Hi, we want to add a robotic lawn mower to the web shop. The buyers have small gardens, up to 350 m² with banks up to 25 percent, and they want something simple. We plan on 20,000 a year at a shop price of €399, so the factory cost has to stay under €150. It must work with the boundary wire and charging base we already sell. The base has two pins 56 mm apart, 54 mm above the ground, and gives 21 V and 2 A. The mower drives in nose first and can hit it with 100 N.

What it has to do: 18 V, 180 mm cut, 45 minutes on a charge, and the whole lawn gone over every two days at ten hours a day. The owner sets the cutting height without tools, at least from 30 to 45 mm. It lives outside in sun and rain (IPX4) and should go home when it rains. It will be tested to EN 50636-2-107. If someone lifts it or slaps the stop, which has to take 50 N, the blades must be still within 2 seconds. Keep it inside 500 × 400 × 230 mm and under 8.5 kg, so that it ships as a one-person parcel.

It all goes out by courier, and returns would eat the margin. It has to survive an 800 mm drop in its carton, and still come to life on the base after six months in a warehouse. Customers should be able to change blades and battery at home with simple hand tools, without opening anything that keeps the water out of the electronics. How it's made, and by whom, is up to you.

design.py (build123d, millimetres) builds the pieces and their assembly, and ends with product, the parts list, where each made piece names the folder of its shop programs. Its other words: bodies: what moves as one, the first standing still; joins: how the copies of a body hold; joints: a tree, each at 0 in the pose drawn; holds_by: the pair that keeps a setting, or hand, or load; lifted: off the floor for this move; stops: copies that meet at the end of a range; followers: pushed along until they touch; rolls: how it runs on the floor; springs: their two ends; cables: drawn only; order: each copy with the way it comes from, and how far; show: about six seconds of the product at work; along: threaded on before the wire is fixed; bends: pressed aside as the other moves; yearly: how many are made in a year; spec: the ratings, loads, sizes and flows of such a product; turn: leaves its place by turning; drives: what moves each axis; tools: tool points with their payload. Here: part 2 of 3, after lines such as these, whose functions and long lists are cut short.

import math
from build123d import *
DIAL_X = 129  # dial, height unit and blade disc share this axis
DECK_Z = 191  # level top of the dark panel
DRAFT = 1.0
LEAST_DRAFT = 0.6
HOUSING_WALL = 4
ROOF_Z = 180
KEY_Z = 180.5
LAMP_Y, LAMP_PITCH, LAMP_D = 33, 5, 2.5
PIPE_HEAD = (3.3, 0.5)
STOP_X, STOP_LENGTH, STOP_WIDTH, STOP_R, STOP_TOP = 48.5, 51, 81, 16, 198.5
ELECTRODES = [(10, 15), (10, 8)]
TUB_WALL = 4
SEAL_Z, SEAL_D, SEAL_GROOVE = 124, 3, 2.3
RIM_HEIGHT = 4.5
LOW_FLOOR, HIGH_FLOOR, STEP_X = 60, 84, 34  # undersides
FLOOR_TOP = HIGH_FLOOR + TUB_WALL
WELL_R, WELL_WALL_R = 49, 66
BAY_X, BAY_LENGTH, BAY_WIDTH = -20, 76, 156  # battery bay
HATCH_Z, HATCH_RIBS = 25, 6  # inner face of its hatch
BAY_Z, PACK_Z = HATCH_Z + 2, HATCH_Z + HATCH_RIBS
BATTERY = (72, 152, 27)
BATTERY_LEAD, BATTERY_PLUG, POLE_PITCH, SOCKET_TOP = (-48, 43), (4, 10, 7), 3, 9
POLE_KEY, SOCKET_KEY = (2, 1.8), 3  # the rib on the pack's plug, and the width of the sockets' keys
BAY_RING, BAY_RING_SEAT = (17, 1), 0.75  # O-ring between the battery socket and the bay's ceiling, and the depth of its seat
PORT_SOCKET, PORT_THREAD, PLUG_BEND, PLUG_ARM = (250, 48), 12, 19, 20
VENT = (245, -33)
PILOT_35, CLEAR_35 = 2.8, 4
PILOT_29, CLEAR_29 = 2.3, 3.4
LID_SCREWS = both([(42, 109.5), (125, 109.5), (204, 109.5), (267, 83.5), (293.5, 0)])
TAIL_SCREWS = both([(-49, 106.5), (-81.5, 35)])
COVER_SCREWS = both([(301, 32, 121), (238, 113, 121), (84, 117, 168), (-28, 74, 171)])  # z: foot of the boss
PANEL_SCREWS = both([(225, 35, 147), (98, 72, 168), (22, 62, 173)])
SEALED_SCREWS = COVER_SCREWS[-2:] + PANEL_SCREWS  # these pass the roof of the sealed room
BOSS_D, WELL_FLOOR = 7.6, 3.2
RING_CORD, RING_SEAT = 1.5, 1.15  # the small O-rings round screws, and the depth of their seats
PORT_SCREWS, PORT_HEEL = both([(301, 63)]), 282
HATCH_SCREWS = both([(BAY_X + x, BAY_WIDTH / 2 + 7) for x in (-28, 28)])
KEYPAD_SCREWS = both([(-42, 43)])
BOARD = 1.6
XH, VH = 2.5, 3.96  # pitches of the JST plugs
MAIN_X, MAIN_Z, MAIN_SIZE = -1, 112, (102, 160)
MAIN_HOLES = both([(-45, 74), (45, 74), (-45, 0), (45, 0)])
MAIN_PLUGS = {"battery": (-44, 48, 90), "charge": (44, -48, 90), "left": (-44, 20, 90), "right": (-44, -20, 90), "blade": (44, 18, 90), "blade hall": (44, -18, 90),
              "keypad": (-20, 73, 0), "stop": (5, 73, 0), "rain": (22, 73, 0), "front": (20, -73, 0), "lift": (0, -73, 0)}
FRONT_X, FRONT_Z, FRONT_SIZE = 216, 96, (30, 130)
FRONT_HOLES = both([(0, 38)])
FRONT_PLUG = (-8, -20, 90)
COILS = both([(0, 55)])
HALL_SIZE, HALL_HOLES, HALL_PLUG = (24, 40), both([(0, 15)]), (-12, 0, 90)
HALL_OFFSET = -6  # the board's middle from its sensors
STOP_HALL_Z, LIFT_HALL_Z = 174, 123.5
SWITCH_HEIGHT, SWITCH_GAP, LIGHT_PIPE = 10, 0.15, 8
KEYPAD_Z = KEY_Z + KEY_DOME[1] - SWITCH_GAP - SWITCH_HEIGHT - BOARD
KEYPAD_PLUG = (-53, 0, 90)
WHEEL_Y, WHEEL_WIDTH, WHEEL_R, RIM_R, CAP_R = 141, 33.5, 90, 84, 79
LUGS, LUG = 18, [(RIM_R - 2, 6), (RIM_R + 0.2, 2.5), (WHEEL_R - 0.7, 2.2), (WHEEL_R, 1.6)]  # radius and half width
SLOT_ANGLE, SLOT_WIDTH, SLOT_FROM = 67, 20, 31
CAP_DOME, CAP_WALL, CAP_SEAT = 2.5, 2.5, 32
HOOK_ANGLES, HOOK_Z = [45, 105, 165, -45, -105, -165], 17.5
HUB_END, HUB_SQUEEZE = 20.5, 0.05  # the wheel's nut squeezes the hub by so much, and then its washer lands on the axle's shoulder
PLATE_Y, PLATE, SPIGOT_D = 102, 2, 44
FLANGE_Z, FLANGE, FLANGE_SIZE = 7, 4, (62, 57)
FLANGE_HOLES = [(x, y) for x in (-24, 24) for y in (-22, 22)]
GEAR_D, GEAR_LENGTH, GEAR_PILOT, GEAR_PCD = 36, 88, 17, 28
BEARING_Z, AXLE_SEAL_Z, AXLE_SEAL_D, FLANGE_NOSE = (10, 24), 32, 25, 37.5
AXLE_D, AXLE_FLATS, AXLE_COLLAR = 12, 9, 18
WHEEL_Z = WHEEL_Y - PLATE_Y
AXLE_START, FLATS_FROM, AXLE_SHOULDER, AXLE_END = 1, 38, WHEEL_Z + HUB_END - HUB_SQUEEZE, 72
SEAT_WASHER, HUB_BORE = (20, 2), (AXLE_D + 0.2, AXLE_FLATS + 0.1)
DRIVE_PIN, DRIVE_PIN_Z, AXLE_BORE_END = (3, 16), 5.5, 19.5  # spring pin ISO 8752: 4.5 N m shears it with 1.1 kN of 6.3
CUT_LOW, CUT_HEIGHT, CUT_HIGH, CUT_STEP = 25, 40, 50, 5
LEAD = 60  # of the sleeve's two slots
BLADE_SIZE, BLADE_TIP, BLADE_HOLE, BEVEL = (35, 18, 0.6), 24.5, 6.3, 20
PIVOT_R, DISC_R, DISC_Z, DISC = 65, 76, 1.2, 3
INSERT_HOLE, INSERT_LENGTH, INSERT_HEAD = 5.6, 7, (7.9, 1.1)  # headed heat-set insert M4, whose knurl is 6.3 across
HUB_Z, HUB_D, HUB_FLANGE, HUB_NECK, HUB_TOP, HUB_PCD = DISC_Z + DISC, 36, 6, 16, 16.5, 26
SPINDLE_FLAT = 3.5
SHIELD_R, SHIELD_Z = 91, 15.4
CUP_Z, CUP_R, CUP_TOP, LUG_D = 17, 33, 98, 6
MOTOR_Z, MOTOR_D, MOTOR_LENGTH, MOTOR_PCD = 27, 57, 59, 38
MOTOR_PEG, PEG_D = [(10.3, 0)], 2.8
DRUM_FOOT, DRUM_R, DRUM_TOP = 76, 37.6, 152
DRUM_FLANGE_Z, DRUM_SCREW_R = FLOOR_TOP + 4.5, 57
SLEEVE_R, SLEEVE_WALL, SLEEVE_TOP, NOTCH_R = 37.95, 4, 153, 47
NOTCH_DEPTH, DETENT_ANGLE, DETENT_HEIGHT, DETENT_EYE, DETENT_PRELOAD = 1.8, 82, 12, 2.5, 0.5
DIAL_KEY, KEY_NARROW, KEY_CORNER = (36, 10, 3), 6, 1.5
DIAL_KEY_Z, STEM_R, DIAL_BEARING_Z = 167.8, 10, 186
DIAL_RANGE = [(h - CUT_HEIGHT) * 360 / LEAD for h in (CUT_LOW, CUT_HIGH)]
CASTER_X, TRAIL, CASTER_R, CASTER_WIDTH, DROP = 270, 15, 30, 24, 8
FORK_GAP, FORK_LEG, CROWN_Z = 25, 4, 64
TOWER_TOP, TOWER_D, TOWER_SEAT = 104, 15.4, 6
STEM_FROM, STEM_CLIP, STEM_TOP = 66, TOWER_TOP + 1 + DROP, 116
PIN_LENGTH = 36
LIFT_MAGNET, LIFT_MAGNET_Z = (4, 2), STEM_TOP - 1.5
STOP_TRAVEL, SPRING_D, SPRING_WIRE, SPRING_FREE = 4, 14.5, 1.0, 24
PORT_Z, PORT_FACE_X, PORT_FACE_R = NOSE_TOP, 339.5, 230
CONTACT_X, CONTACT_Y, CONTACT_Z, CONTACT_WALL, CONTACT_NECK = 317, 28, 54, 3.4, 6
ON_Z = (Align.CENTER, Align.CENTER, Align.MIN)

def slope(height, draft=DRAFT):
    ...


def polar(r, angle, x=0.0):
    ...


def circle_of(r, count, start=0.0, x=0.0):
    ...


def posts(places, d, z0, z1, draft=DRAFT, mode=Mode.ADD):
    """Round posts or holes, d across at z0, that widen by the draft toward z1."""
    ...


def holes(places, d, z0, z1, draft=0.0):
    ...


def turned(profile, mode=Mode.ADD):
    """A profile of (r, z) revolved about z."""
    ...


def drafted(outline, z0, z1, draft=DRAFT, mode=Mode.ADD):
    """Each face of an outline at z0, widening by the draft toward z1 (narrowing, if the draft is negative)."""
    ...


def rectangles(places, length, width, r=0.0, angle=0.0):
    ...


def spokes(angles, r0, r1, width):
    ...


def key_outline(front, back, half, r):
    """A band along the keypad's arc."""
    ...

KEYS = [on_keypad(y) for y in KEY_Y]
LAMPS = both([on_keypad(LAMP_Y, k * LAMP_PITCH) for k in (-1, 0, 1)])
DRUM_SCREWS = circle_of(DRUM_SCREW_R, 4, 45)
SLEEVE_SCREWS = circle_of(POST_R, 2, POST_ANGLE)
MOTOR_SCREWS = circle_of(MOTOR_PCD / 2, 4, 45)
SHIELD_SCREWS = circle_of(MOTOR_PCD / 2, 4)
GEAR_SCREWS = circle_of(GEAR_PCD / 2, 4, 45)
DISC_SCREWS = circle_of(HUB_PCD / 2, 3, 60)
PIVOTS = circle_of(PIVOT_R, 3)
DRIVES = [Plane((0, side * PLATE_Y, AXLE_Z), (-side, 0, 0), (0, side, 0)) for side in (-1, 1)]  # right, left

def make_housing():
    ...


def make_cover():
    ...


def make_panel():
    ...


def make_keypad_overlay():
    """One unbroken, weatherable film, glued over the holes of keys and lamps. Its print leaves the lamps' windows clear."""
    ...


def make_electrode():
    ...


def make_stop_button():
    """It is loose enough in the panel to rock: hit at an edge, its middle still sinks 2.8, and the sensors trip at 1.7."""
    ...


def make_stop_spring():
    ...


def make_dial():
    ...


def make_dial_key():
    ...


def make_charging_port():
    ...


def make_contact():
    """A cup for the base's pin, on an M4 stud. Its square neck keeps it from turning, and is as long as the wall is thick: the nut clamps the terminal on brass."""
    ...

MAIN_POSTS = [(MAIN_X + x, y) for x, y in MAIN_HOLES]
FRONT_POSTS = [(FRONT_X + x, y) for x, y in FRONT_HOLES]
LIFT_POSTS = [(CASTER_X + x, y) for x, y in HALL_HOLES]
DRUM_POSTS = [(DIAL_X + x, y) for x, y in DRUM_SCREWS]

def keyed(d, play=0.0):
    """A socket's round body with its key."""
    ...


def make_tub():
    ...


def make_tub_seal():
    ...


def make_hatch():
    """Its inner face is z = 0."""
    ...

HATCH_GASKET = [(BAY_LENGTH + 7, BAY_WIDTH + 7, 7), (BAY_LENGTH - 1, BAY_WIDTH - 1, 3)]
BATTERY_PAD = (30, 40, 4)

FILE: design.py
def make_hatch_gasket():
    with BuildPart() as p:
        with BuildSketch():
            RectangleRounded(*HATCH_GASKET[0])
            RectangleRounded(*HATCH_GASKET[1], mode=Mode.SUBTRACT)
        extrude(amount=3)
    return p.part


def make_battery_pad():
    with BuildPart() as p:
        extrude(rectangles([(0, 0)], *BATTERY_PAD), 3)
    return p.part


# ---- Wheels and their drives
def hook_pockets():
    """Pockets in the rim for the cap's hooks, cored from the inner face."""
    with BuildPart() as p:
        drafted(spokes(HOOK_ANGLES, CAP_R - 2.5, CAP_R + 2.1, 12), HOOK_Z + 0.9, -1, LEAST_DRAFT)
    return p.part


def wheel_tongue(wall):
    """The ridge that fills the cap's slot; with a wall, the hollow behind it."""
    end = CAP_R + 2 - wall / 2
    with BuildPart() as p:
        with BuildSketch(mode=Mode.PRIVATE) as plan:
            with Locations((SLOT_FROM, 0)):
                Circle(SLOT_WIDTH / 2 - 0.3 - wall)
                Rectangle(end - SLOT_FROM, SLOT_WIDTH - 0.6 - 2 * wall, align=(Align.MIN, Align.CENTER))
        drafted(plan.sketch, WHEEL_WIDTH - wall, -1 if wall else 2, LEAST_DRAFT)
    return p.part


def hub_bore():
    with BuildSketch() as s:
        Circle(HUB_BORE[0] / 2)
        Rectangle(HUB_BORE[1], 20, mode=Mode.INTERSECT)
    return s.sketch


def make_seat_washer():
    """It stands on the ends of the axle's flats, and gives the hub a seat of 215 mm2."""
    with BuildPart() as p:
        posts([(0, 0)], SEAT_WASHER[0], 0, SEAT_WASHER[1], 0)
        extrude(hub_bore(), SEAT_WASHER[1], mode=Mode.SUBTRACT)
    return p.part


def make_wheel():
    middle, web = WHEEL_WIDTH / 2, 4
    with BuildPart() as p:
        turned([(0, 0), (RIM_R - 1.2, 0), (RIM_R - 0.2, 1), (RIM_R, middle), (RIM_R - 0.2, WHEEL_WIDTH - 1), (RIM_R - 1.2, WHEEL_WIDTH), (CAP_R + 1.2, WHEEL_WIDTH),
                (CAP_R + 0.9, WHEEL_WIDTH - 0.5), (CAP_R + 0.6, web), (10.2, web), (10, HUB_END), (0, HUB_END)])
        for turn, end in ((0, 0.5), (180 / LUGS, WHEEL_WIDTH - 0.5)):  # two staggered rows of lugs
            with BuildSketch(mode=Mode.PRIVATE) as row:
                with PolarLocations(0, LUGS, turn):
                    Polygon(*[(r, -half) for r, half in LUG], *LUG[::-1], align=None)
            drafted(row.sketch, middle, end, -DRAFT)
        with BuildPart():  # ribs
            for d in (128, 90):
                posts([(0, 0)], d, CAP_SEAT, 2, LEAST_DRAFT)
                holes([(0, 0)], d - 4.8, CAP_SEAT, 2, -LEAST_DRAFT)
            drafted(spokes(range(35, 360, 30), 44, CAP_R + 1.5, 2.2), CAP_SEAT, 2, LEAST_DRAFT)
            drafted(spokes(range(60, 360, 60), 8, 44, 2.4), HUB_END - 1, 2, LEAST_DRAFT)
            drafted(spokes([0], 8, SLOT_FROM - 8, 2.4), HUB_END - 1, 2, LEAST_DRAFT)
        add(wheel_tongue(0))
        add([wheel_tongue(2.8), hook_pockets()], mode=Mode.SUBTRACT)
        extrude(hub_bore(), HUB_END, mode=Mode.SUBTRACT)
        holes([(0, 0)], SEAT_WASHER[0] + 0.6, FLATS_FROM + SEAT_WASHER[1] - WHEEL_Z, 0, 20)
    return p.part


def cap_edge(z):
    return CAP_R + slope(CAP_SEAT + CAP_WALL - z, LEAST_DRAFT)


def make_wheel_cap():
    top = CAP_SEAT + CAP_WALL
    with BuildPart() as hooks:  # with a 45 degree back, so that the cap can be pried off
        turned([(CAP_R - 1.7, CAP_SEAT + 1), (CAP_R - 1.4, HOOK_Z - 3.5), (CAP_R - 0.3, HOOK_Z - 3.5), (CAP_R + 1.5, HOOK_Z - 0.6), (CAP_R + 1.5, HOOK_Z), (cap_edge(HOOK_Z + 1.3), HOOK_Z + 1.3), (cap_edge(CAP_SEAT + 1), CAP_SEAT + 1)])
        drafted(spokes(HOOK_ANGLES, 70, 85, 10), HOOK_Z - 4, top, 0, Mode.INTERSECT)
    with BuildPart() as p:
        with BuildSketch(Plane.XZ):
            with BuildLine():
                TangentArc((0, top + CAP_DOME), (CAP_R - 0.8, top), tangent=(1, 0))
                Polyline((CAP_R - 0.8, top), (cap_edge(top - 0.8), top - 0.8), (cap_edge(CAP_SEAT), CAP_SEAT), (CAP_R - 3, CAP_SEAT))
                TangentArc((0, CAP_SEAT + CAP_DOME), (CAP_R - 3, CAP_SEAT), tangent=(1, 0))
                Line((0, CAP_SEAT + CAP_DOME), (0, top + CAP_DOME))
            make_face()
        revolve(axis=Axis.Z)
        add(hooks.part)
        with BuildSketch(Plane.XY.offset(CAP_SEAT - 1)):
            with Locations((SLOT_FROM + CAP_R / 2, 0)):
                SlotCenterToCenter(CAP_R, SLOT_WIDTH)
        extrude(amount=10, mode=Mode.SUBTRACT)
    return p.part


def make_motor_flange():
    """Carries two bearings 6901 and a shaft seal 12 x 25 x 5 in the 25 bore of DIN 3760, with the least draft that its core needs."""
    top, nose, r, seat = FLANGE_Z + FLANGE, FLANGE_NOSE, SPIGOT_D / 2, 11.9
    with BuildPart() as p:
        drafted(rectangles([(0, 0)], *FLANGE_SIZE, 6), FLANGE_Z, top, -DRAFT)
        turned([(r - 3.4, 0), (r - 0.6, 0), (r - 0.07, 0.6), (r, FLANGE_Z), (r - 3.6, FLANGE_Z)])
        drafted(spokes([0, 180], r - 2.8, r - 0.7, 3.8), 0, 0.2 - PLATE, 0)  # pegs in the motor plate's notches
        posts([(0, 0)], 30.4, nose, FLANGE_Z + 1, LEAST_DRAFT)
        with BuildPart():  # gussets
            drafted(spokes(range(0, 360, 90), 13, 30, 2.2), nose, FLANGE_Z + 1, LEAST_DRAFT)
            turned([(0, FLANGE_Z), (27, FLANGE_Z), (27, top), (14, nose - 3), (0, nose - 3)], Mode.INTERSECT)
        with BuildPart(mode=Mode.SUBTRACT):
            turned([(0, 0), (12.7, 0), (12.5, FLANGE_Z), (12.4, BEARING_Z[0] + 6), (10.6, BEARING_Z[0] + 6), (10.5, sum(BEARING_Z) / 2 + 3), (10.6, BEARING_Z[1]), (12.1, BEARING_Z[1]),
                    (12.2, AXLE_SEAL_Z), (AXLE_SEAL_D / 2 - 0.03, AXLE_SEAL_Z), (AXLE_SEAL_D / 2 + 0.03, nose - 1), (AXLE_SEAL_D / 2 + 0.4, nose), (0, nose)])
            with BuildPart(mode=Mode.SUBTRACT):  # eight ribs grip each bearing
                turned([(12.6, BEARING_Z[0] - 1), (seat, BEARING_Z[0]), (seat, BEARING_Z[1] + 6), (12.4, BEARING_Z[1] + 7), (13, BEARING_Z[1] + 7), (13, BEARING_Z[0] - 1)])
                drafted(spokes(range(20, 360, 45), 11, 14, 1.6), 0, nose, 0, Mode.INTERSECT)
        holes(FLANGE_HOLES, CLEAR_35, FLANGE_Z, top)
    return p.part


PLATE_D, PLATE_NOTCH = SPIGOT_D - 0.4, (3, 4)


def make_motor_plate():
    with BuildPart() as p:
        with BuildSketch():
            Circle(PLATE_D / 2)
            Circle(GEAR_PILOT / 2 + 0.1, mode=Mode.SUBTRACT)
            with Locations(*GEAR_SCREWS):
                Circle(1.7, mode=Mode.SUBTRACT)
            with Locations(*circle_of(PLATE_D / 2, 2)):
                RectangleRounded(2 * PLATE_NOTCH[0], PLATE_NOTCH[1], 0.5, mode=Mode.SUBTRACT)
        extrude(amount=PLATE)
    return p.part


CIRCLIP_Z = BEARING_Z[1] + 6
AXLE_PROFILE = [(AXLE_COLLAR / 2 - 0.5, AXLE_START), (AXLE_COLLAR / 2, AXLE_START + 0.5), (AXLE_COLLAR / 2, BEARING_Z[0] - 0.5), (7.5, BEARING_Z[0] - 0.5), (7.5, BEARING_Z[0]), (AXLE_D / 2, BEARING_Z[0]),
                (AXLE_D / 2, CIRCLIP_Z), (5.75, CIRCLIP_Z), (5.75, CIRCLIP_Z + 1.1), (AXLE_D / 2, CIRCLIP_Z + 1.1), (AXLE_D / 2, AXLE_SHOULDER - 1), (AXLE_D / 2 - 0.5, AXLE_SHOULDER),
                (3.1, AXLE_SHOULDER), (3.1, AXLE_SHOULDER + 2.5), (4, AXLE_SHOULDER + 2.5), (4, AXLE_END - 0.9), (3.1, AXLE_END)]


def cross_hole():
    with Locations((0, 0, DRIVE_PIN_Z)):
        Cylinder(DRIVE_PIN[0] / 2, 2 * AXLE_COLLAR, rotation=(0, 90, 0), mode=Mode.SUBTRACT)


def make_axle():
    """Stub axle on the gearmotor's 8 mm shaft, pinned through it, with a groove for a circlip 12 x 1 and an M8 end."""
    with BuildPart() as p:
        turned([(0, AXLE_END), (0, AXLE_BORE_END + 2.85), (3.9, AXLE_BORE_END + 0.5), (3.9, AXLE_BORE_END), (4, AXLE_BORE_END), (4, AXLE_START + 0.4), (4.4, AXLE_START), *AXLE_PROFILE])
        with Locations(*[(side * (AXLE_FLATS / 2 + 2), 0, FLATS_FROM) for side in (1, -1)]):
            Box(4, 20, AXLE_END, align=ON_Z, mode=Mode.SUBTRACT)
        cross_hole()
    return p.part


# ---- Height unit and cutter
def cup_radius(z):
    return CUP_R + slope(z - CUP_Z, LEAST_DRAFT)


def make_motor_cup():
    with BuildPart() as p:
        turned([(9.9, CUP_Z), (CUP_R - 0.8, CUP_Z), (cup_radius(CUP_Z + 0.8), CUP_Z + 0.8), (cup_radius(CUP_TOP), CUP_TOP), (cup_radius(CUP_TOP) - 3.2, CUP_TOP), (CUP_R - 3.2, CUP_Z + 3.2), (12.5, CUP_Z + 3.2),
                (12.3, MOTOR_Z), (8.1, MOTOR_Z), (8.05, CUP_Z + 5.5), (9.5, CUP_Z + 5.5), (9.5, CUP_Z + 0.5)])  # shaft seal 10 x 19 x 5
        posts(MOTOR_SCREWS, 11, MOTOR_Z, CUP_Z + 2)
        drafted(spokes(range(45, 360, 90), 11, CUP_R - 2, 2), MOTOR_Z - 1, CUP_Z + 2)
        posts(MOTOR_PEG, PEG_D, MOTOR_Z + 2.5, MOTOR_Z, 2)  # clocks the motor
        posts(SHIELD_SCREWS, 6.6, MOTOR_Z - 0.5, CUP_Z + 2)
        holes(SHIELD_SCREWS, PILOT_29, CUP_Z, CUP_Z + 7.5)
        holes(MOTOR_SCREWS, 4.5, CUP_Z, MOTOR_Z)
        holes(MOTOR_SCREWS, 7.7, MOTOR_Z - RING_SEAT, MOTOR_Z)  # O-rings 4 x 1.5
        for side in (1, -1):  # the lugs that run in the drum's slots and the sleeve's helix
            with BuildSketch(Plane.XZ.offset(side * (cup_radius(CUP_TOP) - 2.5))):
                with Locations((0, CUP_TOP)):
                    Circle(LUG_D / 2)
            extrude(amount=side * 10)
    return p.part


def drum_bore(z):
    return cup_radius(z - CUT_LOW) + 0.25


def make_guide_drum():
    rebate, low = FLOOR_TOP + 1.6, CUT_LOW + CUP_TOP
    with BuildPart() as p:
        turned([(drum_bore(DRUM_FOOT), DRUM_FOOT), (DRUM_R - 0.6, DRUM_FOOT), (DRUM_R - 0.4, rebate), (WELL_R + 4, rebate), (WELL_R + 4, FLOOR_TOP), (DRUM_SCREW_R + 6, FLOOR_TOP), (DRUM_SCREW_R + 5.9, DRUM_FLANGE_Z),
                (DRUM_R, DRUM_FLANGE_Z), (DRUM_R - slope(DRUM_TOP - DRUM_FLANGE_Z, LEAST_DRAFT), DRUM_TOP), (drum_bore(DRUM_TOP) + 0.8, DRUM_TOP), (drum_bore(DRUM_TOP - 1), DRUM_TOP - 1)])
        drafted(rectangles([(0, 0)], LUG_D + 0.3, 2 * DRUM_R + 2), low - LUG_D / 2, DRUM_TOP + 1, LEAST_DRAFT, Mode.SUBTRACT)
        holes(DRUM_SCREWS, CLEAR_35, FLOOR_TOP, DRUM_FLANGE_Z)
    return p.part


def sleeve_bore(z):
    return SLEEVE_R - slope(z - DRUM_FLANGE_Z, LEAST_DRAFT)


def ramp_side(gap, short=0.0):
    """All that lies above a flank of the sleeve's two slots, from end stop to end stop, or short of them."""
    first, last = 90 - DIAL_RANGE[1], 90 - DIAL_RANGE[0]
    sections = []
    for k in range(19):
        angle = first - 8 + (last - first + 16) * k / 18
        z = CUT_HEIGHT + CUP_TOP + (90 - angle) * LEAD / 360 + gap
        sections.append(Wire.make_polygon([(*polar(r, angle), h) for r, h in ((34, z), (46, z), (46, z + 45), (34, z + 45))]))
    with BuildPart() as p:
        add(Solid.make_loft(sections))
        for angle, side, height in ((first, -1, CUT_HIGH), (last, 1, CUT_LOW)):
            with Locations(Rot(0, 0, angle) * Pos(40, side * (LUG_D / 2 + 0.02 - short), height + CUP_TOP) * Rot(-side * LEAST_DRAFT, 0, 0) * Pos(0, side * 5, 0)):
                Box(16, 10, 130, mode=Mode.SUBTRACT)
    return [p.part, p.part.rotate(Axis.Z, 180)]


FLANK = LUG_D / 2 + 0.1


def make_sleeve():
    """The lower flanks of the two helical slots, on a foot with a notch for each step of height."""
    foot = DRUM_FLANGE_Z + 3
    with BuildPart() as p:
        turned([(SLEEVE_R, DRUM_FLANGE_Z), (NOTCH_R, DRUM_FLANGE_Z), (NOTCH_R, foot), (sleeve_bore(foot) + SLEEVE_WALL, foot), (sleeve_bore(SLEEVE_TOP) + SLEEVE_WALL, SLEEVE_TOP), (sleeve_bore(SLEEVE_TOP), SLEEVE_TOP)])
        add(ramp_side(-FLANK), mode=Mode.SUBTRACT)
        posts(SLEEVE_SCREWS, 6.6, SLEEVE_TOP, DRUM_FLANGE_Z, LEAST_DRAFT)
        holes(SLEEVE_SCREWS, PILOT_29, SLEEVE_TOP - 11, SLEEVE_TOP)
        holes(SLEEVE_SCREWS, 4, SLEEVE_TOP - 12.5, DRUM_FLANGE_Z, LEAST_DRAFT)
        with BuildSketch(Plane.XY.offset(DRUM_FLANGE_Z)):
            with Locations(*[Rot(0, 0, DETENT_ANGLE - (h - CUT_HEIGHT) * 360 / LEAD) * Pos(NOTCH_R, 0) for h in range(CUT_LOW, CUT_HIGH + 1, CUT_STEP)]):
                RegularPolygon(NOTCH_DEPTH, 4)
        extrude(amount=foot - DRUM_FLANGE_Z, mode=Mode.SUBTRACT)
    return p.part


def make_sleeve_cap():
    """The upper flanks of the slots, an arc that the motor's lead passes, and the socket for the dial's key, whose funnels catch it 15 degrees off."""
    top, low, mouth = SLEEVE_TOP + 3, CUT_LOW + CUP_TOP, ROOF_Z - HOUSING_WALL - 0.6
    with BuildPart() as crown:
        turned([(sleeve_bore(low), low), (sleeve_bore(low) + SLEEVE_WALL - 0.7, low), (sleeve_bore(SLEEVE_TOP) + SLEEVE_WALL, SLEEVE_TOP), (sleeve_bore(SLEEVE_TOP), SLEEVE_TOP)])
        add(Compound(ramp_side(FLANK + 0.5, 0.5)), mode=Mode.INTERSECT)
    with BuildPart() as p:
        with BuildSketch(Plane.XY.offset(SLEEVE_TOP)):
            Circle(sleeve_bore(SLEEVE_TOP) + SLEEVE_WALL)
            with Locations(*SLEEVE_SCREWS):
                Circle(4.5)
                Circle(CLEAR_29 / 2, mode=Mode.SUBTRACT)
            SlotArc(CenterArc((0, 0), 25, 175 - DIAL_RANGE[1], DIAL_RANGE[1] - DIAL_RANGE[0] + 10, mode=Mode.PRIVATE), 12, mode=Mode.SUBTRACT)
        extrude(amount=3)
        add(crown.part)
        posts([(0, 0)], 35, mouth, top)
        holes([(0, 0)], 28.6, top, mouth, DRAFT)
        for angle, width in ((180, DIAL_KEY[1]), (0, KEY_NARROW)):
            drafted(spokes([angle], 10, 20, width + 0.2), DIAL_KEY_Z - 2, mouth, DRAFT, Mode.SUBTRACT)
            drafted(spokes([angle], 10, 20, width), DIAL_KEY_Z + DIAL_KEY[2], mouth, 45, Mode.SUBTRACT)
    return p.part


def make_detent():
    """A bow between two of the drum's screws, with a finger whose 90 degree nose presses into the sleeve's notches. With the sleeve's friction it holds 0.5 N m; cutter and bellows ask 0.13."""
    tip, finger = NOTCH_R - NOTCH_DEPTH - DETENT_PRELOAD, NOTCH_R + 5
    with BuildPart() as p:
        with BuildSketch():
            Polygon((tip, 0), (tip + 2.2, -2.2), (finger, -2.2), (finger, 2.2), (tip + 2.2, 2.2), rotation=DETENT_ANGLE, align=None)
            fillet(vertices().sort_by(Axis.Y)[0], 0.6)
            SlotArc(CenterArc((0, 0), DRUM_SCREW_R + 3, 45, 90, mode=Mode.PRIVATE), 2)
            with Locations(*DRUM_SCREWS[:2]):
                Circle(6)
                Circle(CLEAR_35 / 2, mode=Mode.SUBTRACT)
        extrude(amount=DETENT_EYE)
        with BuildSketch(mode=Mode.PRIVATE) as leaf:
            SlotArc(CenterArc((0, 0), finger, 40, DETENT_ANGLE - 37.5, mode=Mode.PRIVATE), 2.1)
        drafted(leaf.sketch, 0, DETENT_HEIGHT, -LEAST_DRAFT)
    return p.part


BELLOWS_FOOT, BELLOWS_R, BELLOWS_DEPTH, BELLOWS_WALL = CUT_HEIGHT + SHIELD_Z, 46.6, 8, 1.5  # the wall is measured along the radius
BELLOWS_BORE, BELLOWS_RIM, BELLOWS_FLANGE = 25, WELL_R + 3.5, 1.3  # the flanges' free edges as radii, and their thickness
BEAD_TOP, BEAD_ROOT, BEAD_CREST, BEAD_INSET = 2.1, 1.6, 0.4, 1.5  # a flange's thickness over its bead, the bead's widths, and its middle from the free edge
BELLOWS_FOLDS = [(BELLOWS_R - k % 2 * BELLOWS_DEPTH, BELLOWS_FOOT + BELLOWS_FLANGE + (FLOOR_TOP - BELLOWS_FOOT - BELLOWS_FLANGE) * k / 6) for k in range(7)]


def bead(r, z):
    """A sealing bead on a flange that lies on z, from the outside inward."""
    return [(r + BEAD_ROOT / 2, z + BELLOWS_FLANGE), (r + BEAD_CREST / 2, z + BEAD_TOP), (r - BEAD_CREST / 2, z + BEAD_TOP), (r - BEAD_ROOT / 2, z + BELLOWS_FLANGE)]

def make_bellows():
    """EPDM of 55 Shore A. Each flange lies in a gap of 1.6, where only its bead is squeezed, so that shield and drum stay flat."""
    top = FLOOR_TOP + BELLOWS_FLANGE
    with BuildPart() as p:
        turned([(BELLOWS_BORE, BELLOWS_FOOT), (BELLOWS_R + BELLOWS_WALL, BELLOWS_FOOT), *[(r + BELLOWS_WALL, z) for r, z in BELLOWS_FOLDS], (BELLOWS_RIM, FLOOR_TOP), (BELLOWS_RIM, top),
                *bead(BELLOWS_RIM - BEAD_INSET, FLOOR_TOP), (BELLOWS_R, top), *BELLOWS_FOLDS[::-1], *bead(BELLOWS_BORE + BEAD_INSET, BELLOWS_FOOT), (BELLOWS_BORE, BELLOWS_FOOT + BELLOWS_FLANGE)])
    return p.part


def make_shield():
    with BuildPart() as p:
        turned([(9, CUP_Z - 3), (23, CUP_Z - 3), (25, SHIELD_Z - 3), (73, SHIELD_Z - 3), (SHIELD_R - 3.2, 7.5), (SHIELD_R - 3, 4), (SHIELD_R, 4), (SHIELD_R - 0.3, 9.7), (73.5, SHIELD_Z), (24.5, SHIELD_Z), (24.4, CUP_Z), (9, CUP_Z)])
        holes(MOTOR_SCREWS, 8.2, 0, CUP_Z)  # clear of the heads of the motor's screws
        holes(SHIELD_SCREWS, CLEAR_29, 0, CUP_Z)
    return p.part


HUB_PROFILE = [(HUB_NECK / 2 - 0.6, -DISC), (HUB_NECK / 2 - 0.1, 0.5 - DISC), (HUB_NECK / 2 - 0.1, 0), (HUB_D / 2 - 0.5, 0), (HUB_D / 2, 0.5), (HUB_D / 2, HUB_FLANGE - 0.5), (HUB_D / 2 - 0.5, HUB_FLANGE),
               (HUB_NECK / 2, HUB_FLANGE), (HUB_NECK / 2, HUB_TOP - HUB_Z - 0.5), (HUB_NECK / 2 - 0.5, HUB_TOP - HUB_Z)]


def d_section(d, flat):
    with BuildSketch() as s:
        Circle(d / 2)
        with Locations((flat, 0)):
            Rectangle(d, d, align=(Align.MIN, Align.CENTER), mode=Mode.SUBTRACT)
    return s.sketch


def make_disc_hub():
    with BuildPart() as p:
        turned([(0, -DISC), *HUB_PROFILE, (0, HUB_TOP - HUB_Z)])
        extrude(d_section(8.04, SPINDLE_FLAT + 0.02), HUB_TOP, both=True, mode=Mode.SUBTRACT)
        holes(DISC_SCREWS, 4, 0, HUB_FLANGE)
    return p.part


def make_disc():
    with BuildPart() as p:
        turned([(HUB_NECK / 2, 0), (DISC_R - 0.8, 0), (DISC_R, 0.8), (DISC_R - 0.2, 7), (DISC_R - 2.8, 7), (DISC_R - 3, DISC), (HUB_NECK / 2, DISC)])
        drafted(spokes(range(0, 360, 60), HUB_D / 2 + 2, DISC_R - 2, 2.2), INSERT_LENGTH - 0.5, 1)
        posts(PIVOTS, 2 * INSERT_HOLE, INSERT_LENGTH, 1)
        holes(PIVOTS, INSERT_HOLE, 0, INSERT_LENGTH)  # the inserts go in from above, so that their heads hold the blades
        holes(DISC_SCREWS, 4.5, 0, DISC)
        holes(circle_of(45, 3, 30), 8, 0, DISC)  # for a rod that locks the disc
    return p.part


def make_blade():
    length, width, thickness = BLADE_SIZE
    with BuildPart() as p:
        with BuildSketch():
            with Locations((BLADE_TIP - length / 2, 0)):
                RectangleRounded(length, width, 0.5)
            Circle(BLADE_HOLE / 2, mode=Mode.SUBTRACT)
        extrude(amount=thickness)
        for side in (1, -1):
            with BuildSketch(Plane.YZ):
                Polygon((side * width / 2, 0), (side * width / 2, 1), (side * (width / 2 - 1 / slope(1, BEVEL)), 1), align=None)
            extrude(amount=length, both=True, mode=Mode.SUBTRACT)
    return p.part


SCREW_LENGTH, SCREW_TOP, SCREW_SOCKET, SCREW_RELIEF = 8.2, 2.5, (3, 2), (3.1, 1.2)
SCREW_HEAD = [(3, -DISC_Z), (3, 0), (5, 0), (5, 1.2), (3.8, SCREW_TOP), (0, SCREW_TOP)]


def make_blade_screw():
    """Shoulder screw M4 with a 3 mm hexagon socket."""
    neck, run_out = SCREW_RELIEF[0] / 2, -DISC_Z - SCREW_RELIEF[1]
    with BuildPart() as p:
        turned([(0, -SCREW_LENGTH), (1.6, -SCREW_LENGTH), (2, 0.5 - SCREW_LENGTH), (2, run_out), (neck, run_out), (neck, -DISC_Z), *SCREW_HEAD])
        socket(SCREW_SOCKET[0], SCREW_TOP - SCREW_SOCKET[1], SCREW_TOP)
    return p.part


# ---- Caster
def make_caster_fork():
    half, top = FORK_GAP / 2 + FORK_LEG, CROWN_Z + 4
    with BuildPart() as p:
        with BuildSketch(Plane.XZ) as side:
            Polygon((-TRAIL - 7, CASTER_R - 8), (-TRAIL + 4, CASTER_R - 8), (10, CROWN_Z), (10.1, top), (-TRAIL - 9.1, top), align=None)
            fillet(side.vertices().group_by(Axis.Y)[0], 5)
        extrude(amount=half + 1, both=True)
        with BuildSketch(Plane.YZ):
            Polygon((-half + 0.1, CASTER_R - 9), (half - 0.1, CASTER_R - 9), (half + 0.4, top), (-half - 0.4, top), align=None)
            with BuildSketch(mode=Mode.SUBTRACT) as gap:
                Polygon((-FORK_GAP / 2 - 0.1, CASTER_R - 9), (FORK_GAP / 2 + 0.1, CASTER_R - 9), (FORK_GAP / 2 - 0.35, CROWN_Z), (-FORK_GAP / 2 + 0.35, CROWN_Z), align=None)
                fillet(gap.vertices().group_by(Axis.Y)[-1], 2)
        extrude(amount=40, both=True, mode=Mode.INTERSECT)
        posts([(0, 0)], 15, HIGH_FLOOR - 1, top)
        with BuildPart():  # gusset
            with BuildSketch(Plane.XZ):
                Polygon((-TRAIL - 7, top), (-5, top), (-5, HIGH_FLOOR - 4), align=None)
            extrude(amount=3, both=True)
            drafted(rectangles([(0, 0)], 60, 2.8), top, HIGH_FLOOR, -DRAFT, Mode.INTERSECT)
        turned(STEM_PROFILE, Mode.SUBTRACT)
        with BuildSketch(Plane.XZ):
            with Locations((-TRAIL, CASTER_R)):
                Circle(3.05)
        extrude(amount=half + 1, both=True, mode=Mode.SUBTRACT)
    return p.part


def make_caster_wheel():
    half = CASTER_WIDTH / 2
    with BuildPart() as p:
        with BuildSketch(Plane.XZ):
            with BuildLine():
                Polyline((3.15, 0), (3.25, half), (6.4, half), (6.7, 1.8), (CASTER_R - 4.2, 1.8), (CASTER_R - 4, half - 1), (CASTER_R - 1.8, half - 1))
                TangentArc((CASTER_R, 0), (CASTER_R - 1.8, half - 1), tangent=(0, 1))
                Line((CASTER_R, 0), (3.15, 0))
            make_face()
        revolve(axis=Axis.Z)
        mirror(about=Plane.XY)
    return p.part


def grooved(profile, groove):
    """A pin with a groove (diameter, from, to)."""
    d, z0, z1 = groove
    with BuildPart() as p:
        turned(profile)
        turned([(d / 2, z0), (d, z0), (d, z1), (d / 2, z1)], Mode.SUBTRACT)
    return p.part


STEM_D = 7.8  # 0.2 free in its bushes as they are pressed in, so that it drops by its own weight
STEM_PROFILE = [(0, STEM_FROM), (STEM_D / 2 - 0.5, STEM_FROM), (STEM_D / 2, STEM_FROM + 1), (STEM_D / 2, STEM_TOP - 0.5), (STEM_D / 2 - 0.5, STEM_TOP),
                (LIFT_MAGNET[0] / 2 + 0.1, STEM_TOP), (LIFT_MAGNET[0] / 2 + 0.05, LIFT_MAGNET_Z), (0, LIFT_MAGNET_Z)]
STEM_GROOVE = (6, STEM_CLIP, STEM_CLIP + 0.8)  # E-clip 6
PIN_CLIP = FORK_GAP + 2 * FORK_LEG + 0.3
PIN_PROFILE = [(0, -PIN_LENGTH), (2.5, -PIN_LENGTH), (3, 0.5 - PIN_LENGTH), (3, 0), (4.5, 0), (4.5, 1.7), (4.2, 2), (0, 2)]
PIN_GROOVE = (5, -PIN_CLIP - 0.75, -PIN_CLIP)  # E-clip 5


def make_caster_stem():
    """Its knurled end is moulded into the fork; the other has a pocket for the lift magnet, north pole down."""
    return grooved(STEM_PROFILE, STEM_GROOVE)


def make_caster_pin():
    return grooved(PIN_PROFILE, PIN_GROOVE)


# ---- Bare boards
def board(outline, screws, power_pins=()):
    with BuildPart() as p:
        extrude(outline, BOARD)
        holes(screws, 3.2, 0, BOARD)
        if power_pins:
            holes(power_pins, 1.7, 0, BOARD)
    return p.part


def make_main_board():
    pins = [(MAIN_PLUGS[name][0], MAIN_PLUGS[name][1] + VH * (k - (ways - 1) / 2)) for name, ways in (("battery", 3), ("blade", 3), ("charge", 2)) for k in range(ways)]
    return board(rectangles([(0, 0)], *MAIN_SIZE, 3), MAIN_HOLES, pins)


def make_front_board():
    return board(rectangles([(0, 0)], *FRONT_SIZE, 3), FRONT_HOLES)


def make_hall_board():
    return board(rectangles([(HALL_OFFSET, 0)], *HALL_SIZE, 3), HALL_HOLES)


def make_keypad_board():
    return board(key_outline(12.4, 10.7, 49, 4.5), KEYPAD_SCREWS)


# ---- Bought parts
def make_gearmotor():
    face = -PLATE
    with BuildPart() as p:
        r = GEAR_D / 2
        turned([(4.05, 0), (GEAR_PILOT / 2, 0), (GEAR_PILOT / 2, face), (r - 0.4, face), (r, face - 0.4), (r, face - 38), (r - 1, face - 38), (r - 1, face - 44), (r, face - 44), (r, face - GEAR_LENGTH + 7),
                (r - 0.7, face - GEAR_LENGTH + 7), (r - 0.7, face - GEAR_LENGTH + 1), (r - 1.7, face - GEAR_LENGTH), (0, face - GEAR_LENGTH), (0, face - 14), (4.05, face - 14)])
        holes(GEAR_SCREWS, 3, face - 7, face)
    return p.part


def make_gearmotor_shaft():
    with BuildPart() as p:
        turned([(0, -PLATE - 14), (4, -PLATE - 14), (4, 17.5), (3.5, 18), (0, 18)])
        cross_hole()
    return p.part


def make_blade_motor():
    r, top = MOTOR_D / 2, MOTOR_Z + MOTOR_LENGTH
    with BuildPart() as p:
        turned([(5.05, MOTOR_Z - 2), (8, MOTOR_Z - 2), (8, MOTOR_Z), (r - 0.5, MOTOR_Z), (r, MOTOR_Z + 0.5), (r, MOTOR_Z + 10), (r - 0.6, MOTOR_Z + 10), (r - 0.6, top - 12), (r, top - 12), (r, top - 2), (r - 2, top),
                (0, top), (0, top - 8), (5.05, top - 8)])
        holes(MOTOR_SCREWS, 4, MOTOR_Z, MOTOR_Z + 9)
        holes(MOTOR_PEG, PEG_D + 0.3, MOTOR_Z, MOTOR_Z + 3)
    return p.part


def make_blade_motor_shaft():
    end = DISC_Z + 0.5
    with BuildPart() as p:
        turned([(0, HUB_TOP), (4.8, HUB_TOP), (5, HUB_TOP + 0.4), (5, MOTOR_Z + MOTOR_LENGTH - 8), (0, MOTOR_Z + MOTOR_LENGTH - 8)])
        drafted(d_section(8, SPINDLE_FLAT), end, HUB_TOP, 0)
        holes([(0, 0)], 5, end, end + 11)
    return p.part


def pack_plug(play=0.0):
    """Three poles, and a rib beside the plus pole."""
    with BuildSketch() as s:
        Rectangle(BATTERY_PLUG[0] + 2 * play, BATTERY_PLUG[1] + 2 * play)
        with Locations((0, -POLE_PITCH)):
            Rectangle(BATTERY_PLUG[0] / 2 + POLE_KEY[1] + play, POLE_KEY[0] + 2 * play, align=(Align.MIN, Align.CENTER))
    return s.sketch


def make_battery():
    with BuildPart() as p:
        extrude(rectangles([(0, 0)], *BATTERY[:2], 5), BATTERY[2])
        fillet(p.edges().group_by(Axis.Z)[-1] + p.edges().group_by(Axis.Z)[0], 1.5)
        drafted(Pos(BATTERY_LEAD[0] - BAY_X, BATTERY_LEAD[1]) * pack_plug(), BATTERY[2], BATTERY[2] + BATTERY_PLUG[2], 0)
        chamfer(p.edges().group_by(Axis.Z)[-1], 0.6)
    return p.part


def make_battery_socket():
    """Snapped into the bay's ceiling on an O-ring, with its key in a notch; the pack plugs itself in as it is pushed home."""
    mated = PACK_Z + BATTERY[2] + BATTERY_PLUG[2] - LOW_FLOOR
    with BuildPart() as p:
        shoulder = BAY_RING[0] / 2 - 0.05
        turned([(0, -1.5), (9.5, -1.5), (9.5, -BAY_RING_SEAT), (shoulder, -BAY_RING_SEAT), (shoulder, 0), (6.95, 0), (6.95, TUB_WALL), (7.4, TUB_WALL), (6.4, SOCKET_TOP), (0, SOCKET_TOP)])
        drafted(keyed(14, -0.1), 0, TUB_WALL, 0)
        drafted(pack_plug(0.5), -1.5, mated + 0.5, 0, Mode.SUBTRACT)
        holes([(0, k * POLE_PITCH) for k in (-1, 0, 1)], 2.5, mated, SOCKET_TOP)  # for the wires, which are potted in; their crimped contacts aren't drawn
    return p.part


def make_ring(bore, outside, height):
    with BuildPart() as p:
        posts([(0, 0)], outside, 0, height, 0)
        if bore:
            holes([(0, 0)], bore, 0, height)
    return p.part


def make_light_pipe():
    r, (head, height) = LAMP_D / 2 + 0.05, PIPE_HEAD
    with BuildPart() as p:
        turned([(0, -LIGHT_PIPE), (r - 0.3, -LIGHT_PIPE), (r, 0.6 - LIGHT_PIPE), (r, -height), (head / 2, -height), (head / 2, 0), (0, 0)])
    return p.part


def make_insert():
    with BuildPart() as p:
        r, (head, height) = INSERT_HOLE / 2, INSERT_HEAD  # the knurl, which melts 0.35 into the hole's wall, isn't drawn
        turned([(2, -INSERT_LENGTH), (r, -INSERT_LENGTH), (r, 0), (head / 2, 0), (head / 2, height), (2, height)])
    return p.part


def make_shaft_seal(shaft, outside, width):
    r, big = shaft / 2, outside / 2
    with BuildPart() as p:
        turned([(big, 0), (big, width), (r + 0.6, width), (r, 1.4), (r + 0.6, 0.4), (r + 1.8, 0.4), (r + 1.8, width - 1.3), (big - 1.2, width - 1.3), (big - 1.2, 0)])
    return p.part


def make_o_ring(bore, cord):
    with BuildPart() as p:
        Torus((bore + cord) / 2, cord / 2)
    return p.part


def make_clip(groove, outside, thickness, mouth):
    with BuildPart() as p:
        with BuildSketch():
            Circle(outside / 2)
            Circle(groove / 2, mode=Mode.SUBTRACT)
            Rectangle(outside, mouth, align=(Align.MIN, Align.CENTER), mode=Mode.SUBTRACT)
        extrude(amount=thickness)
    return p.part


def make_bush():
    with BuildPart() as p:
        turned([(4.02, 0), (7.5, 0), (7.5, 1), (5, 1), (5, 7), (4.7, 7.5), (4.02, 7.5)])
    return p.part


def make_tower_cap():
    """Stretched over the caster's tower, it shuts the stem's bore off from the sealed room."""
    r, top = TOWER_D / 2 - 0.05, STEM_TOP + 4
    with BuildPart() as p:
        turned([(r, TOWER_TOP - TOWER_SEAT), (r + 1, TOWER_TOP - TOWER_SEAT), (r + 1, top), (r, top + 1), (0, top + 1), (0, top), (r, top)])
    return p.part


def make_tapping_screw(d, length):
    head, height = 1.89 * d, 0.83 * d
    with BuildPart() as p:
        turned([(0, -length), (0.1 * d, -length), (d / 2, 0.8 * d - length), (d / 2, 0), (head / 2, 0), (head / 2, 0.58 * height), (0.34 * head, height), (0, height)])
        for angle in (0, 90):
            drafted(rectangles([(0, 0)], d, 0.22 * d, angle=angle), 0.4 * height, height, 0, Mode.SUBTRACT)
    return p.part


def socket(across, z0, z1):
    with BuildSketch(Plane.XY.offset(z0)) as s:
        RegularPolygon(across / 2, 6, major_radius=False)
    extrude(s.sketch, z1 - z0, mode=Mode.SUBTRACT)


def make_button_screw(d, length):
    head, height = 1.9 * d, 0.55 * d
    with BuildPart() as p:
        turned([(0, -length), (0.39 * d, -length), (d / 2, 0.12 * d - length), (d / 2, 0), (head / 2, 0), (head / 2, 0.15 * height), (0.45 * head, 0.4 * height), (0.21 * head, height), (0, height)])
        socket(0.6 * d, 0.35 * height, height)
    return p.part


def make_cap_screw(d, length):
    with BuildPart() as p:
        turned([(0, -length), (0.39 * d, -length), (d / 2, 0.12 * d - length), (d / 2, 0), (2.75, 0), (2.75, d - 0.3), (2.5, d), (0, d)])
        socket(2.5, 1.35, d)
    return p.part


def make_spring_pin(d, length):
    r, end = d / 2, length / 2
    with BuildPart() as p:
        turned([(0.6 * r, -end), (0.8 * r, -end), (r, 0.6 - end), (r, end - 0.6), (0.8 * r, end), (0.6 * r, end)])
        drafted(spokes([-90], 0, d, 0.12 * d), -end, end, 0, Mode.SUBTRACT)
    return p.part


def make_nut(d, across, height, collar=0.0):
    with BuildPart() as p:
        with BuildSketch():
            RegularPolygon(across / 2, 6, major_radius=False)
        extrude(amount=height)
        if collar:
            posts([(0, 0)], 0.8 * across, height + collar, height, 20)
        holes([(0, 0)], d, 0, height + collar)
    return p.part


def make_ring_terminal():
    with BuildPart() as p:
        with BuildSketch():
            Circle(4)
            Rectangle(9, 4, align=(Align.MIN, Align.CENTER))
            Circle(2.15, mode=Mode.SUBTRACT)
        extrude(amount=0.8)
        with Locations((12, 0, 2.2)):
            Cylinder(2.2, 10, rotation=(0, 90, 0))
    return p.part


def make_port_socket():
    """Its flange lies under the tub's floor, on a seal that isn't drawn"""
    r = PORT_THREAD / 2
    with BuildPart() as p:
        turned([(0, -10), (r - 0.5, -10), (r, -9.5), (r, -2.5), (9, -2.5), (9, 0), (r, 0), (r, 9.5), (r - 0.5, 10), (4.5, 10), (4.5, 13), (0, 13)])
        drafted(keyed(PORT_THREAD), 0, TUB_WALL - 0.5, 0)
        holes([(-2, 0), (2, 0)], 2.5, 9, 13)
    return p.part


def make_port_plug():
    """An elbow moulded on its two leads; its coupling ring is drawn in one with it"""
    r = PORT_THREAD / 2
    with BuildPart() as p:
        turned([(0, -PLUG_BEND - 5), (4, -PLUG_BEND - 5), (5.5, -PLUG_BEND - 3.5), (5.5, -13), (7.5, -13), (8.2, -12), (8.2, -3), (r, -3), (r, -10), (0, -10)])
        with BuildSketch(Plane.YZ):
            with Locations((0, -PLUG_BEND)):
                Circle(4.5)
        extrude(amount=PLUG_ARM)
        with BuildSketch(Plane.YZ.offset(PLUG_ARM)):
            with Locations((-1.6, -PLUG_BEND), (1.6, -PLUG_BEND)):
                Circle(1.2)
        extrude(amount=-8, mode=Mode.SUBTRACT)
    return p.part


def make_vent():
    with BuildPart() as p:
        turned([(0, -4), (6.5, -4), (7.5, -3), (7.5, 0), (4.95, 0), (4.95, TUB_WALL), (5.35, TUB_WALL), (4.4, 7), (3.6, 7), (3.6, -1), (0, -1)])
    return p.part


def make_connector(ways, pitch):
    """A keyed JST header with its plug in it."""
    length, width, height = ((ways - 1) * pitch + 4.9, 5.75, 7) if pitch < 3 else ((ways - 1) * pitch + 3.9, 8.5, 11)
    with BuildPart() as p:
        Box(length, width, height, align=ON_Z)
        Box(length - 1.6, width - 1.6, height + 3, align=ON_Z)
        drafted(rectangles([(0, width / 2)], length / 3, 1.6), 3, height, 0, Mode.SUBTRACT)
        holes([((k - (ways - 1) / 2) * pitch, 0) for k in range(ways)], 0.6 * pitch, height + 1, height + 3)
    return p.part


def make_tact_switch():
    with BuildPart() as p:
        Box(6, 6, 3.5, align=ON_Z)
        posts([(0, 0)], 3.2, SWITCH_HEIGHT, 3.5)
    return p.part


def make_coil():
    with BuildPart() as p:
        turned([(0, 0), (5, 0), (5, 2), (4.5, 2), (4.5, 10), (5, 10), (5, 12), (0, 12)])
    return p.part


# ---- Places
FLIP = Rot(180, 0, 0)
HEIGHT_UNIT, CUTTER, CASTER = Pos(DIAL_X, 0, 0), Pos(DIAL_X, 0, CUT_HEIGHT), Pos(CASTER_X, 0, 0)
FIXED = [plane.location for plane in DRIVES]
TURNING = [place * Rot(0, 0, SLOT_ANGLE) for place in FIXED]
CASTER_AXLE = CASTER * Pos(-TRAIL, 0, CASTER_R) * Rot(-90, 0, 0)
FORK_HALF = FORK_GAP / 2 + FORK_LEG
MAIN_BOARD, FRONT_BOARD, KEYPAD_BOARD = Pos(MAIN_X, 0, MAIN_Z), Pos(FRONT_X, 0, FRONT_Z), Pos(0, 0, KEYPAD_Z)
LIFT_BOARD, STOP_BOARD = Pos(CASTER_X, 0, LIFT_HALL_Z + BOARD) * FLIP, Pos(STOP_X, 0, STOP_HALL_Z) * FLIP
BLADES = [CUTTER * Rot(0, 0, 120 * k) * Pos(PIVOT_R, 0, 0) for k in range(3)]
TERMINALS = [Plane((CONTACT_X - CONTACT_WALL, side * CONTACT_Y, CONTACT_Z), (0, 1, 0), (-1, 0, 0)).location for side in (1, -1)]


def from_above(places, z, frame=Location()):
    return [frame * Pos(p[0], p[1], z) for p in places]


def from_below(places, z, frame=Location()):
    return [place * FLIP for place in from_above(places, z, frame)]


def on_board(frame, spot):
    return frame * Pos(spot[0], spot[1], BOARD) * Rot(0, 0, spot[2])


def on_main(*names):
    return [on_board(MAIN_BOARD, MAIN_PLUGS[name]) for name in names]


KEYPAD_SOCKET = KEYPAD_BOARD * Pos(*KEYPAD_PLUG[:2], 0) * Rot(0, 0, KEYPAD_PLUG[2]) * FLIP

if __name__ == "__main__":
    wheel, wheel_cap, axle, motor_flange, motor_plate = make_wheel(), make_wheel_cap(), make_axle(), make_motor_flange(), make_motor_plate()
    gearmotor, gearmotor_shaft, drive_pin, seat_washer = make_gearmotor(), make_gearmotor_shaft(), make_spring_pin(*DRIVE_PIN), make_seat_washer()
    inner_ring, outer_ring, axle_seal, socket_ring = make_ring(12, 15.8, 6), make_ring(16.4, 24, 6), make_shaft_seal(AXLE_D, AXLE_SEAL_D, 5), make_o_ring(44, 2)
    circlip, wheel_washer, wheel_nut = make_clip(11.5, 15.6, 1, 2), make_ring(8.4, 16, 1.6), make_nut(8, 13, 6.8, 2.4)
    housing_screw, drum_screw, small_screw = make_tapping_screw(3.5, 13), make_tapping_screw(3.5, 16), make_tapping_screw(2.9, 9.5)
    gear_screw, motor_screw, disc_screw = make_cap_screw(3, 6), make_button_screw(4, 16), make_button_screw(4, 8)
    blade, blade_screw, insert = make_blade(), make_blade_screw(), make_insert()
    electrode, contact, contact_nut, terminal = make_electrode(), make_contact(), make_nut(4, 7, 3.2, 1.8), make_ring_terminal()
    boss_ring, motor_ring, light_pipe = make_o_ring(3, RING_CORD), make_o_ring(4, RING_CORD), make_light_pipe()
    hall_board, tact_switch, coil, bush = make_hall_board(), make_tact_switch(), make_coil(), make_bush()
    xh4, xh5, xh7, xh8, vh3 = *(make_connector(ways, XH) for ways in (4, 5, 7, 8)), make_connector(3, VH)
    assembly = Compound(children=[
        Location() * make_tub(),  # Tub-1
        Location() * make_housing(),  # Housing-1
        Location() * make_cover(),  # Cover-1
        Location() * make_panel(),  # Top panel-1
        Pos(0, 0, SEAL_Z - SEAL_GROOVE + SEAL_D / 2) * make_tub_seal(),  # Tub seal-1
        *[place * housing_screw for place in from_below(LID_SCREWS + TAIL_SCREWS, SEAL_Z - RIM_HEIGHT)],  # Lid screw
        *[Pos(x, y, z - WELL_FLOOR) * FLIP * small_screw for x, y, z in COVER_SCREWS + PANEL_SCREWS],  # Cover screw
        *[Pos(x, y, z - RING_SEAT / 2) * boss_ring for x, y, z in SEALED_SCREWS],  # Boss O-ring
        *[place * light_pipe for place in from_above(LAMPS, KEY_Z)],  # Light pipe
        Pos(0, 0, KEY_Z) * make_keypad_overlay(),  # Keypad overlay-1
        *[place * electrode for place in from_above(ELECTRODES, DECK_Z)],  # Rain electrode
        Pos(STOP_X, 0, 0) * make_stop_button(),  # Stop button-1
        Pos(STOP_X, 0, ROOF_Z + STOP_TRAVEL) * make_ring(0, 8, 3),  # Stop magnet-1
        Pos(STOP_X, 0, ROOF_Z) * make_stop_spring(),  # Stop spring-1
        HEIGHT_UNIT * make_dial(),  # Dial-1
        HEIGHT_UNIT * Pos(0, 0, DIAL_BEARING_Z - 1.6) * make_o_ring(20, 2),  # Dial O-ring-1
        HEIGHT_UNIT * Pos(0, 0, DIAL_KEY_Z) * make_dial_key(),  # Dial key-1
        HEIGHT_UNIT * Pos(0, 0, DIAL_KEY_Z) * FLIP * housing_screw,  # Dial screw-1
        Location() * make_charging_port(),  # Charging port-1
        *[place * housing_screw for place in from_below(PORT_SCREWS, PORT_Z)],  # Port screw
        *[Pos(CONTACT_X, side * CONTACT_Y, CONTACT_Z) * Rot(0, 90, 0) * contact for side in (1, -1)],  # Charging contact
        *[place * terminal for place in TERMINALS],  # Ring terminal
        *[place * Pos(0, 0, 0.8) * contact_nut for place in TERMINALS],  # Contact nut
        Pos(*PORT_SOCKET, HIGH_FLOOR) * make_port_socket(),  # Port socket-1
        Pos(*PORT_SOCKET, FLOOR_TOP) * make_nut(PORT_THREAD, 15, 3),  # Port socket nut-1
        Pos(*PORT_SOCKET, HIGH_FLOOR) * make_port_plug(),  # Port plug-1
        Pos(*VENT, HIGH_FLOOR) * make_vent(),  # Vent-1
        *[place * Pos(0, 0, WHEEL_Z) * wheel for place in TURNING],  # Wheel
        *[place * Pos(0, 0, WHEEL_Z) * wheel_cap for place in TURNING],  # Wheel cap
        *[place * Pos(0, 0, FLATS_FROM) * seat_washer for place in TURNING],  # Seat washer
        *[place * Pos(0, 0, WHEEL_Z + HUB_END) * wheel_washer for place in TURNING],  # Wheel washer
        *[place * Pos(0, 0, WHEEL_Z + HUB_END + 1.6) * wheel_nut for place in TURNING],  # Wheel nut
        *[place * axle for place in TURNING],  # Axle
        *[place * Pos(0, 0, DRIVE_PIN_Z) * Rot(0, 90, 0) * drive_pin for place in TURNING],  # Drive pin
        *[place * Pos(0, 0, CIRCLIP_Z) * circlip for place in TURNING],  # Circlip
        *[place * Pos(0, 0, z) * inner_ring for place in TURNING for z in BEARING_Z],  # Bearing inner ring
        *[place * Pos(0, 0, z) * outer_ring for place in FIXED for z in BEARING_Z],  # Bearing outer ring
        *[place * Pos(0, 0, AXLE_SEAL_Z) * axle_seal for place in FIXED],  # Axle seal
        *[place * Pos(0, 0, FLANGE_Z - 1.4) * socket_ring for place in FIXED],  # Socket O-ring
        *[place * motor_flange for place in FIXED],  # Motor flange
        *[place * housing_screw for drive in FIXED for place in from_above(FLANGE_HOLES, FLANGE_Z + FLANGE, drive)],  # Flange screw
        *[place * Pos(0, 0, -PLATE) * motor_plate for place in FIXED],  # Motor plate
        *[place * gear_screw for drive in FIXED for place in from_above(GEAR_SCREWS, 0, drive)],  # Gearmotor screw
        *[place * gearmotor for place in FIXED],  # Gearmotor
        *[place * gearmotor_shaft for place in TURNING],  # Gearmotor shaft
        HEIGHT_UNIT * make_guide_drum(),  # Guide drum-1
        HEIGHT_UNIT * make_bellows(),  # Bellows-1
        HEIGHT_UNIT * Pos(0, 0, DRUM_FLANGE_Z) * make_detent(),  # Detent-1
        *[place * drum_screw for place in from_above(DRUM_POSTS[:2], DRUM_FLANGE_Z + DETENT_EYE) + from_above(DRUM_POSTS[2:], DRUM_FLANGE_Z)],  # Drum screw
        HEIGHT_UNIT * make_sleeve(),  # Helical sleeve-1
        HEIGHT_UNIT * make_sleeve_cap(),  # Sleeve cap-1
        *[place * small_screw for place in from_above(SLEEVE_SCREWS, SLEEVE_TOP + 3, HEIGHT_UNIT)],  # Sleeve screw
        CUTTER * make_motor_cup(),  # Motor cup-1
        *[place * motor_ring for place in from_above(MOTOR_SCREWS, MOTOR_Z - RING_SEAT / 2, CUTTER)],  # Motor O-ring
        CUTTER * make_blade_motor(),  # Blade motor-1
        CUTTER * make_blade_motor_shaft(),  # Blade motor shaft-1
        CUTTER * Pos(0, 0, CUP_Z + 5.5) * FLIP * make_shaft_seal(10, 19, 5),  # Spindle seal-1
        CUTTER * make_shield(),  # Blade shield-1
        *[place * motor_screw for place in from_below(MOTOR_SCREWS, CUP_Z, CUTTER)],  # Motor screw
        *[place * small_screw for place in from_below(SHIELD_SCREWS, CUP_Z - 3, CUTTER)],  # Shield screw
        CUTTER * Pos(0, 0, HUB_Z) * make_disc_hub(),  # Disc hub-1
        CUTTER * Pos(0, 0, DISC_Z - 1) * make_ring(5.3, 10, 1),  # Hub washer-1
        CUTTER * Pos(0, 0, DISC_Z - 1) * FLIP * make_button_screw(5, 10),  # Hub screw-1
        CUTTER * Pos(0, 0, DISC_Z) * make_disc(),  # Blade disc-1
        *[place * disc_screw for place in from_below(DISC_SCREWS, DISC_Z, CUTTER)],  # Disc screw
        *[place * Pos(0, 0, DISC_Z + INSERT_LENGTH) * insert for place in BLADES],  # Disc insert
        *[place * blade for place in BLADES],  # Blade
        *[place * FLIP * blade_screw for place in BLADES],  # Blade screw
        CASTER * make_caster_fork(),  # Caster fork-1
        CASTER * make_caster_stem(),  # Caster stem-1
        CASTER_AXLE * make_caster_wheel(),  # Caster wheel-1
        CASTER_AXLE * Pos(0, 0, FORK_HALF) * make_caster_pin(),  # Caster pin-1
        CASTER_AXLE * Pos(0, 0, FORK_HALF - PIN_CLIP - 0.72) * make_clip(5, 11, 0.7, 4.1),  # Pin clip-1
        CASTER * Pos(0, 0, STEM_CLIP) * make_clip(6, 12, 0.7, 5),  # Stem clip-1
        CASTER * Pos(0, 0, LIFT_MAGNET_Z) * make_ring(0, *LIFT_MAGNET),  # Lift magnet-1
        *[CASTER * place * bush for place in (Pos(0, 0, HIGH_FLOOR - 1), Pos(0, 0, TOWER_TOP + 1) * FLIP)],  # Caster bush
        CASTER * make_tower_cap(),  # Tower cap-1
        Pos(BAY_X, 0, PACK_Z) * make_battery(),  # Battery-1
        Pos(*BATTERY_LEAD, LOW_FLOOR) * make_battery_socket(),  # Battery socket-1
        Pos(*BATTERY_LEAD, LOW_FLOOR - BAY_RING_SEAT / 2) * make_o_ring(*BAY_RING),  # Bay O-ring-1
        Pos(BAY_X + 5, 0, PACK_Z + BATTERY[2]) * make_battery_pad(),  # Battery pad-1
        Pos(BAY_X, 0, HATCH_Z) * make_hatch(),  # Battery hatch-1

        Pos(BAY_X, 0, HATCH_Z) * make_hatch_gasket(),  # Hatch gasket-1
        *[place * housing_screw for place in from_below(HATCH_SCREWS, HATCH_Z - 3)],  # Hatch screw
        MAIN_BOARD * make_main_board(),  # Main board-1
        FRONT_BOARD * make_front_board(),  # Front board-1
        KEYPAD_BOARD * make_keypad_board(),  # Keypad board-1
        *[place * hall_board for place in (LIFT_BOARD, STOP_BOARD)],  # Hall board
        *[place * small_screw for place in from_above(MAIN_POSTS, MAIN_Z + BOARD) + from_above(FRONT_POSTS, FRONT_Z + BOARD) + from_above(LIFT_POSTS, LIFT_HALL_Z + BOARD)],  # Board screw
        *[place * small_screw for place in from_below(KEYPAD_SCREWS, KEYPAD_Z) + from_above(HALL_HOLES, BOARD, STOP_BOARD)],  # Lid board screw
        *[place * tact_switch for place in from_above(KEYS, BOARD, KEYPAD_BOARD)],  # Key switch
        *[place * coil for place in from_above(COILS, BOARD, FRONT_BOARD)],  # Boundary coil
        *[place * vh3 for place in on_main("battery", "blade")],  # Power plug
        on_main("charge")[0] * make_connector(2, VH),  # Charge plug-1
        *[place * xh8 for place in on_main("right", "left")],  # Wheel plug
        *[place * xh7 for place in (*on_main("keypad"), KEYPAD_SOCKET)],  # Keypad plug
        *[place * xh5 for place in (*on_main("blade hall", "front"), on_board(FRONT_BOARD, FRONT_PLUG))],  # Signal plug
        *[place * xh4 for place in (*on_main("lift", "stop"), on_board(LIFT_BOARD, HALL_PLUG), on_board(STOP_BOARD, HALL_PLUG))],  # Sensor plug
        on_main("rain")[0] * make_connector(2, XH),  # Rain plug-1
    ])


# ---- The product
UP, DOWN, AHEAD, BACK, LEFT, RIGHT = [0, 0, 1], [0, 0, -1], [1, 0, 0], [-1, 0, 0], [0, 1, 0], [0, -1, 0]
ORANGE, GREY, BLACK = "#f58220 plastic", "#34373b plastic", "#1b1c1e plastic"
GEARMOTOR = "brushless planetary gear motor 36 mm, 18 V 15 W, 139:1, 32 rpm, 2 N m, Hall sensors, 8 mm shaft with a 3 mm cross hole"
BLADE_MOTOR = "brushless motor 57 x 59 mm, 18 V 50 W, 3200 rpm, Hall sensors, two ball bearings"
PORT_SOCKET_UNIT = "sealed panel socket, 2 poles, 5 A, IP67, with its seal and nut, keyed 12 mm hole"
BEARING = "sealed ball bearing 6901-2RS, 12 x 24 x 6"
SIDES = [(1, "right wheel", RIGHT, LEFT), (2, "left wheel", LEFT, RIGHT)]


def copies(name, first, last):
    return [f"{name}-{k}" for k in range(first, last + 1)]


def made(name, material, finish, **more):
    return {name: {"folder": name.lower().replace(" ", "_"), "material": material, "finish": finish, **more}}


def bought(name, sold_as, finish=None, material=None, grams=None, **more):
    known = {"finish": finish, "material": material, "grams": grams}
    return {name: {"bought": sold_as, **{key: value for key, value in known.items() if value}, **more}}


def thread(male, d, pitch, start, end):
    return {"male": male, "d": d, "pitch": pitch, "from": start, "to": end}
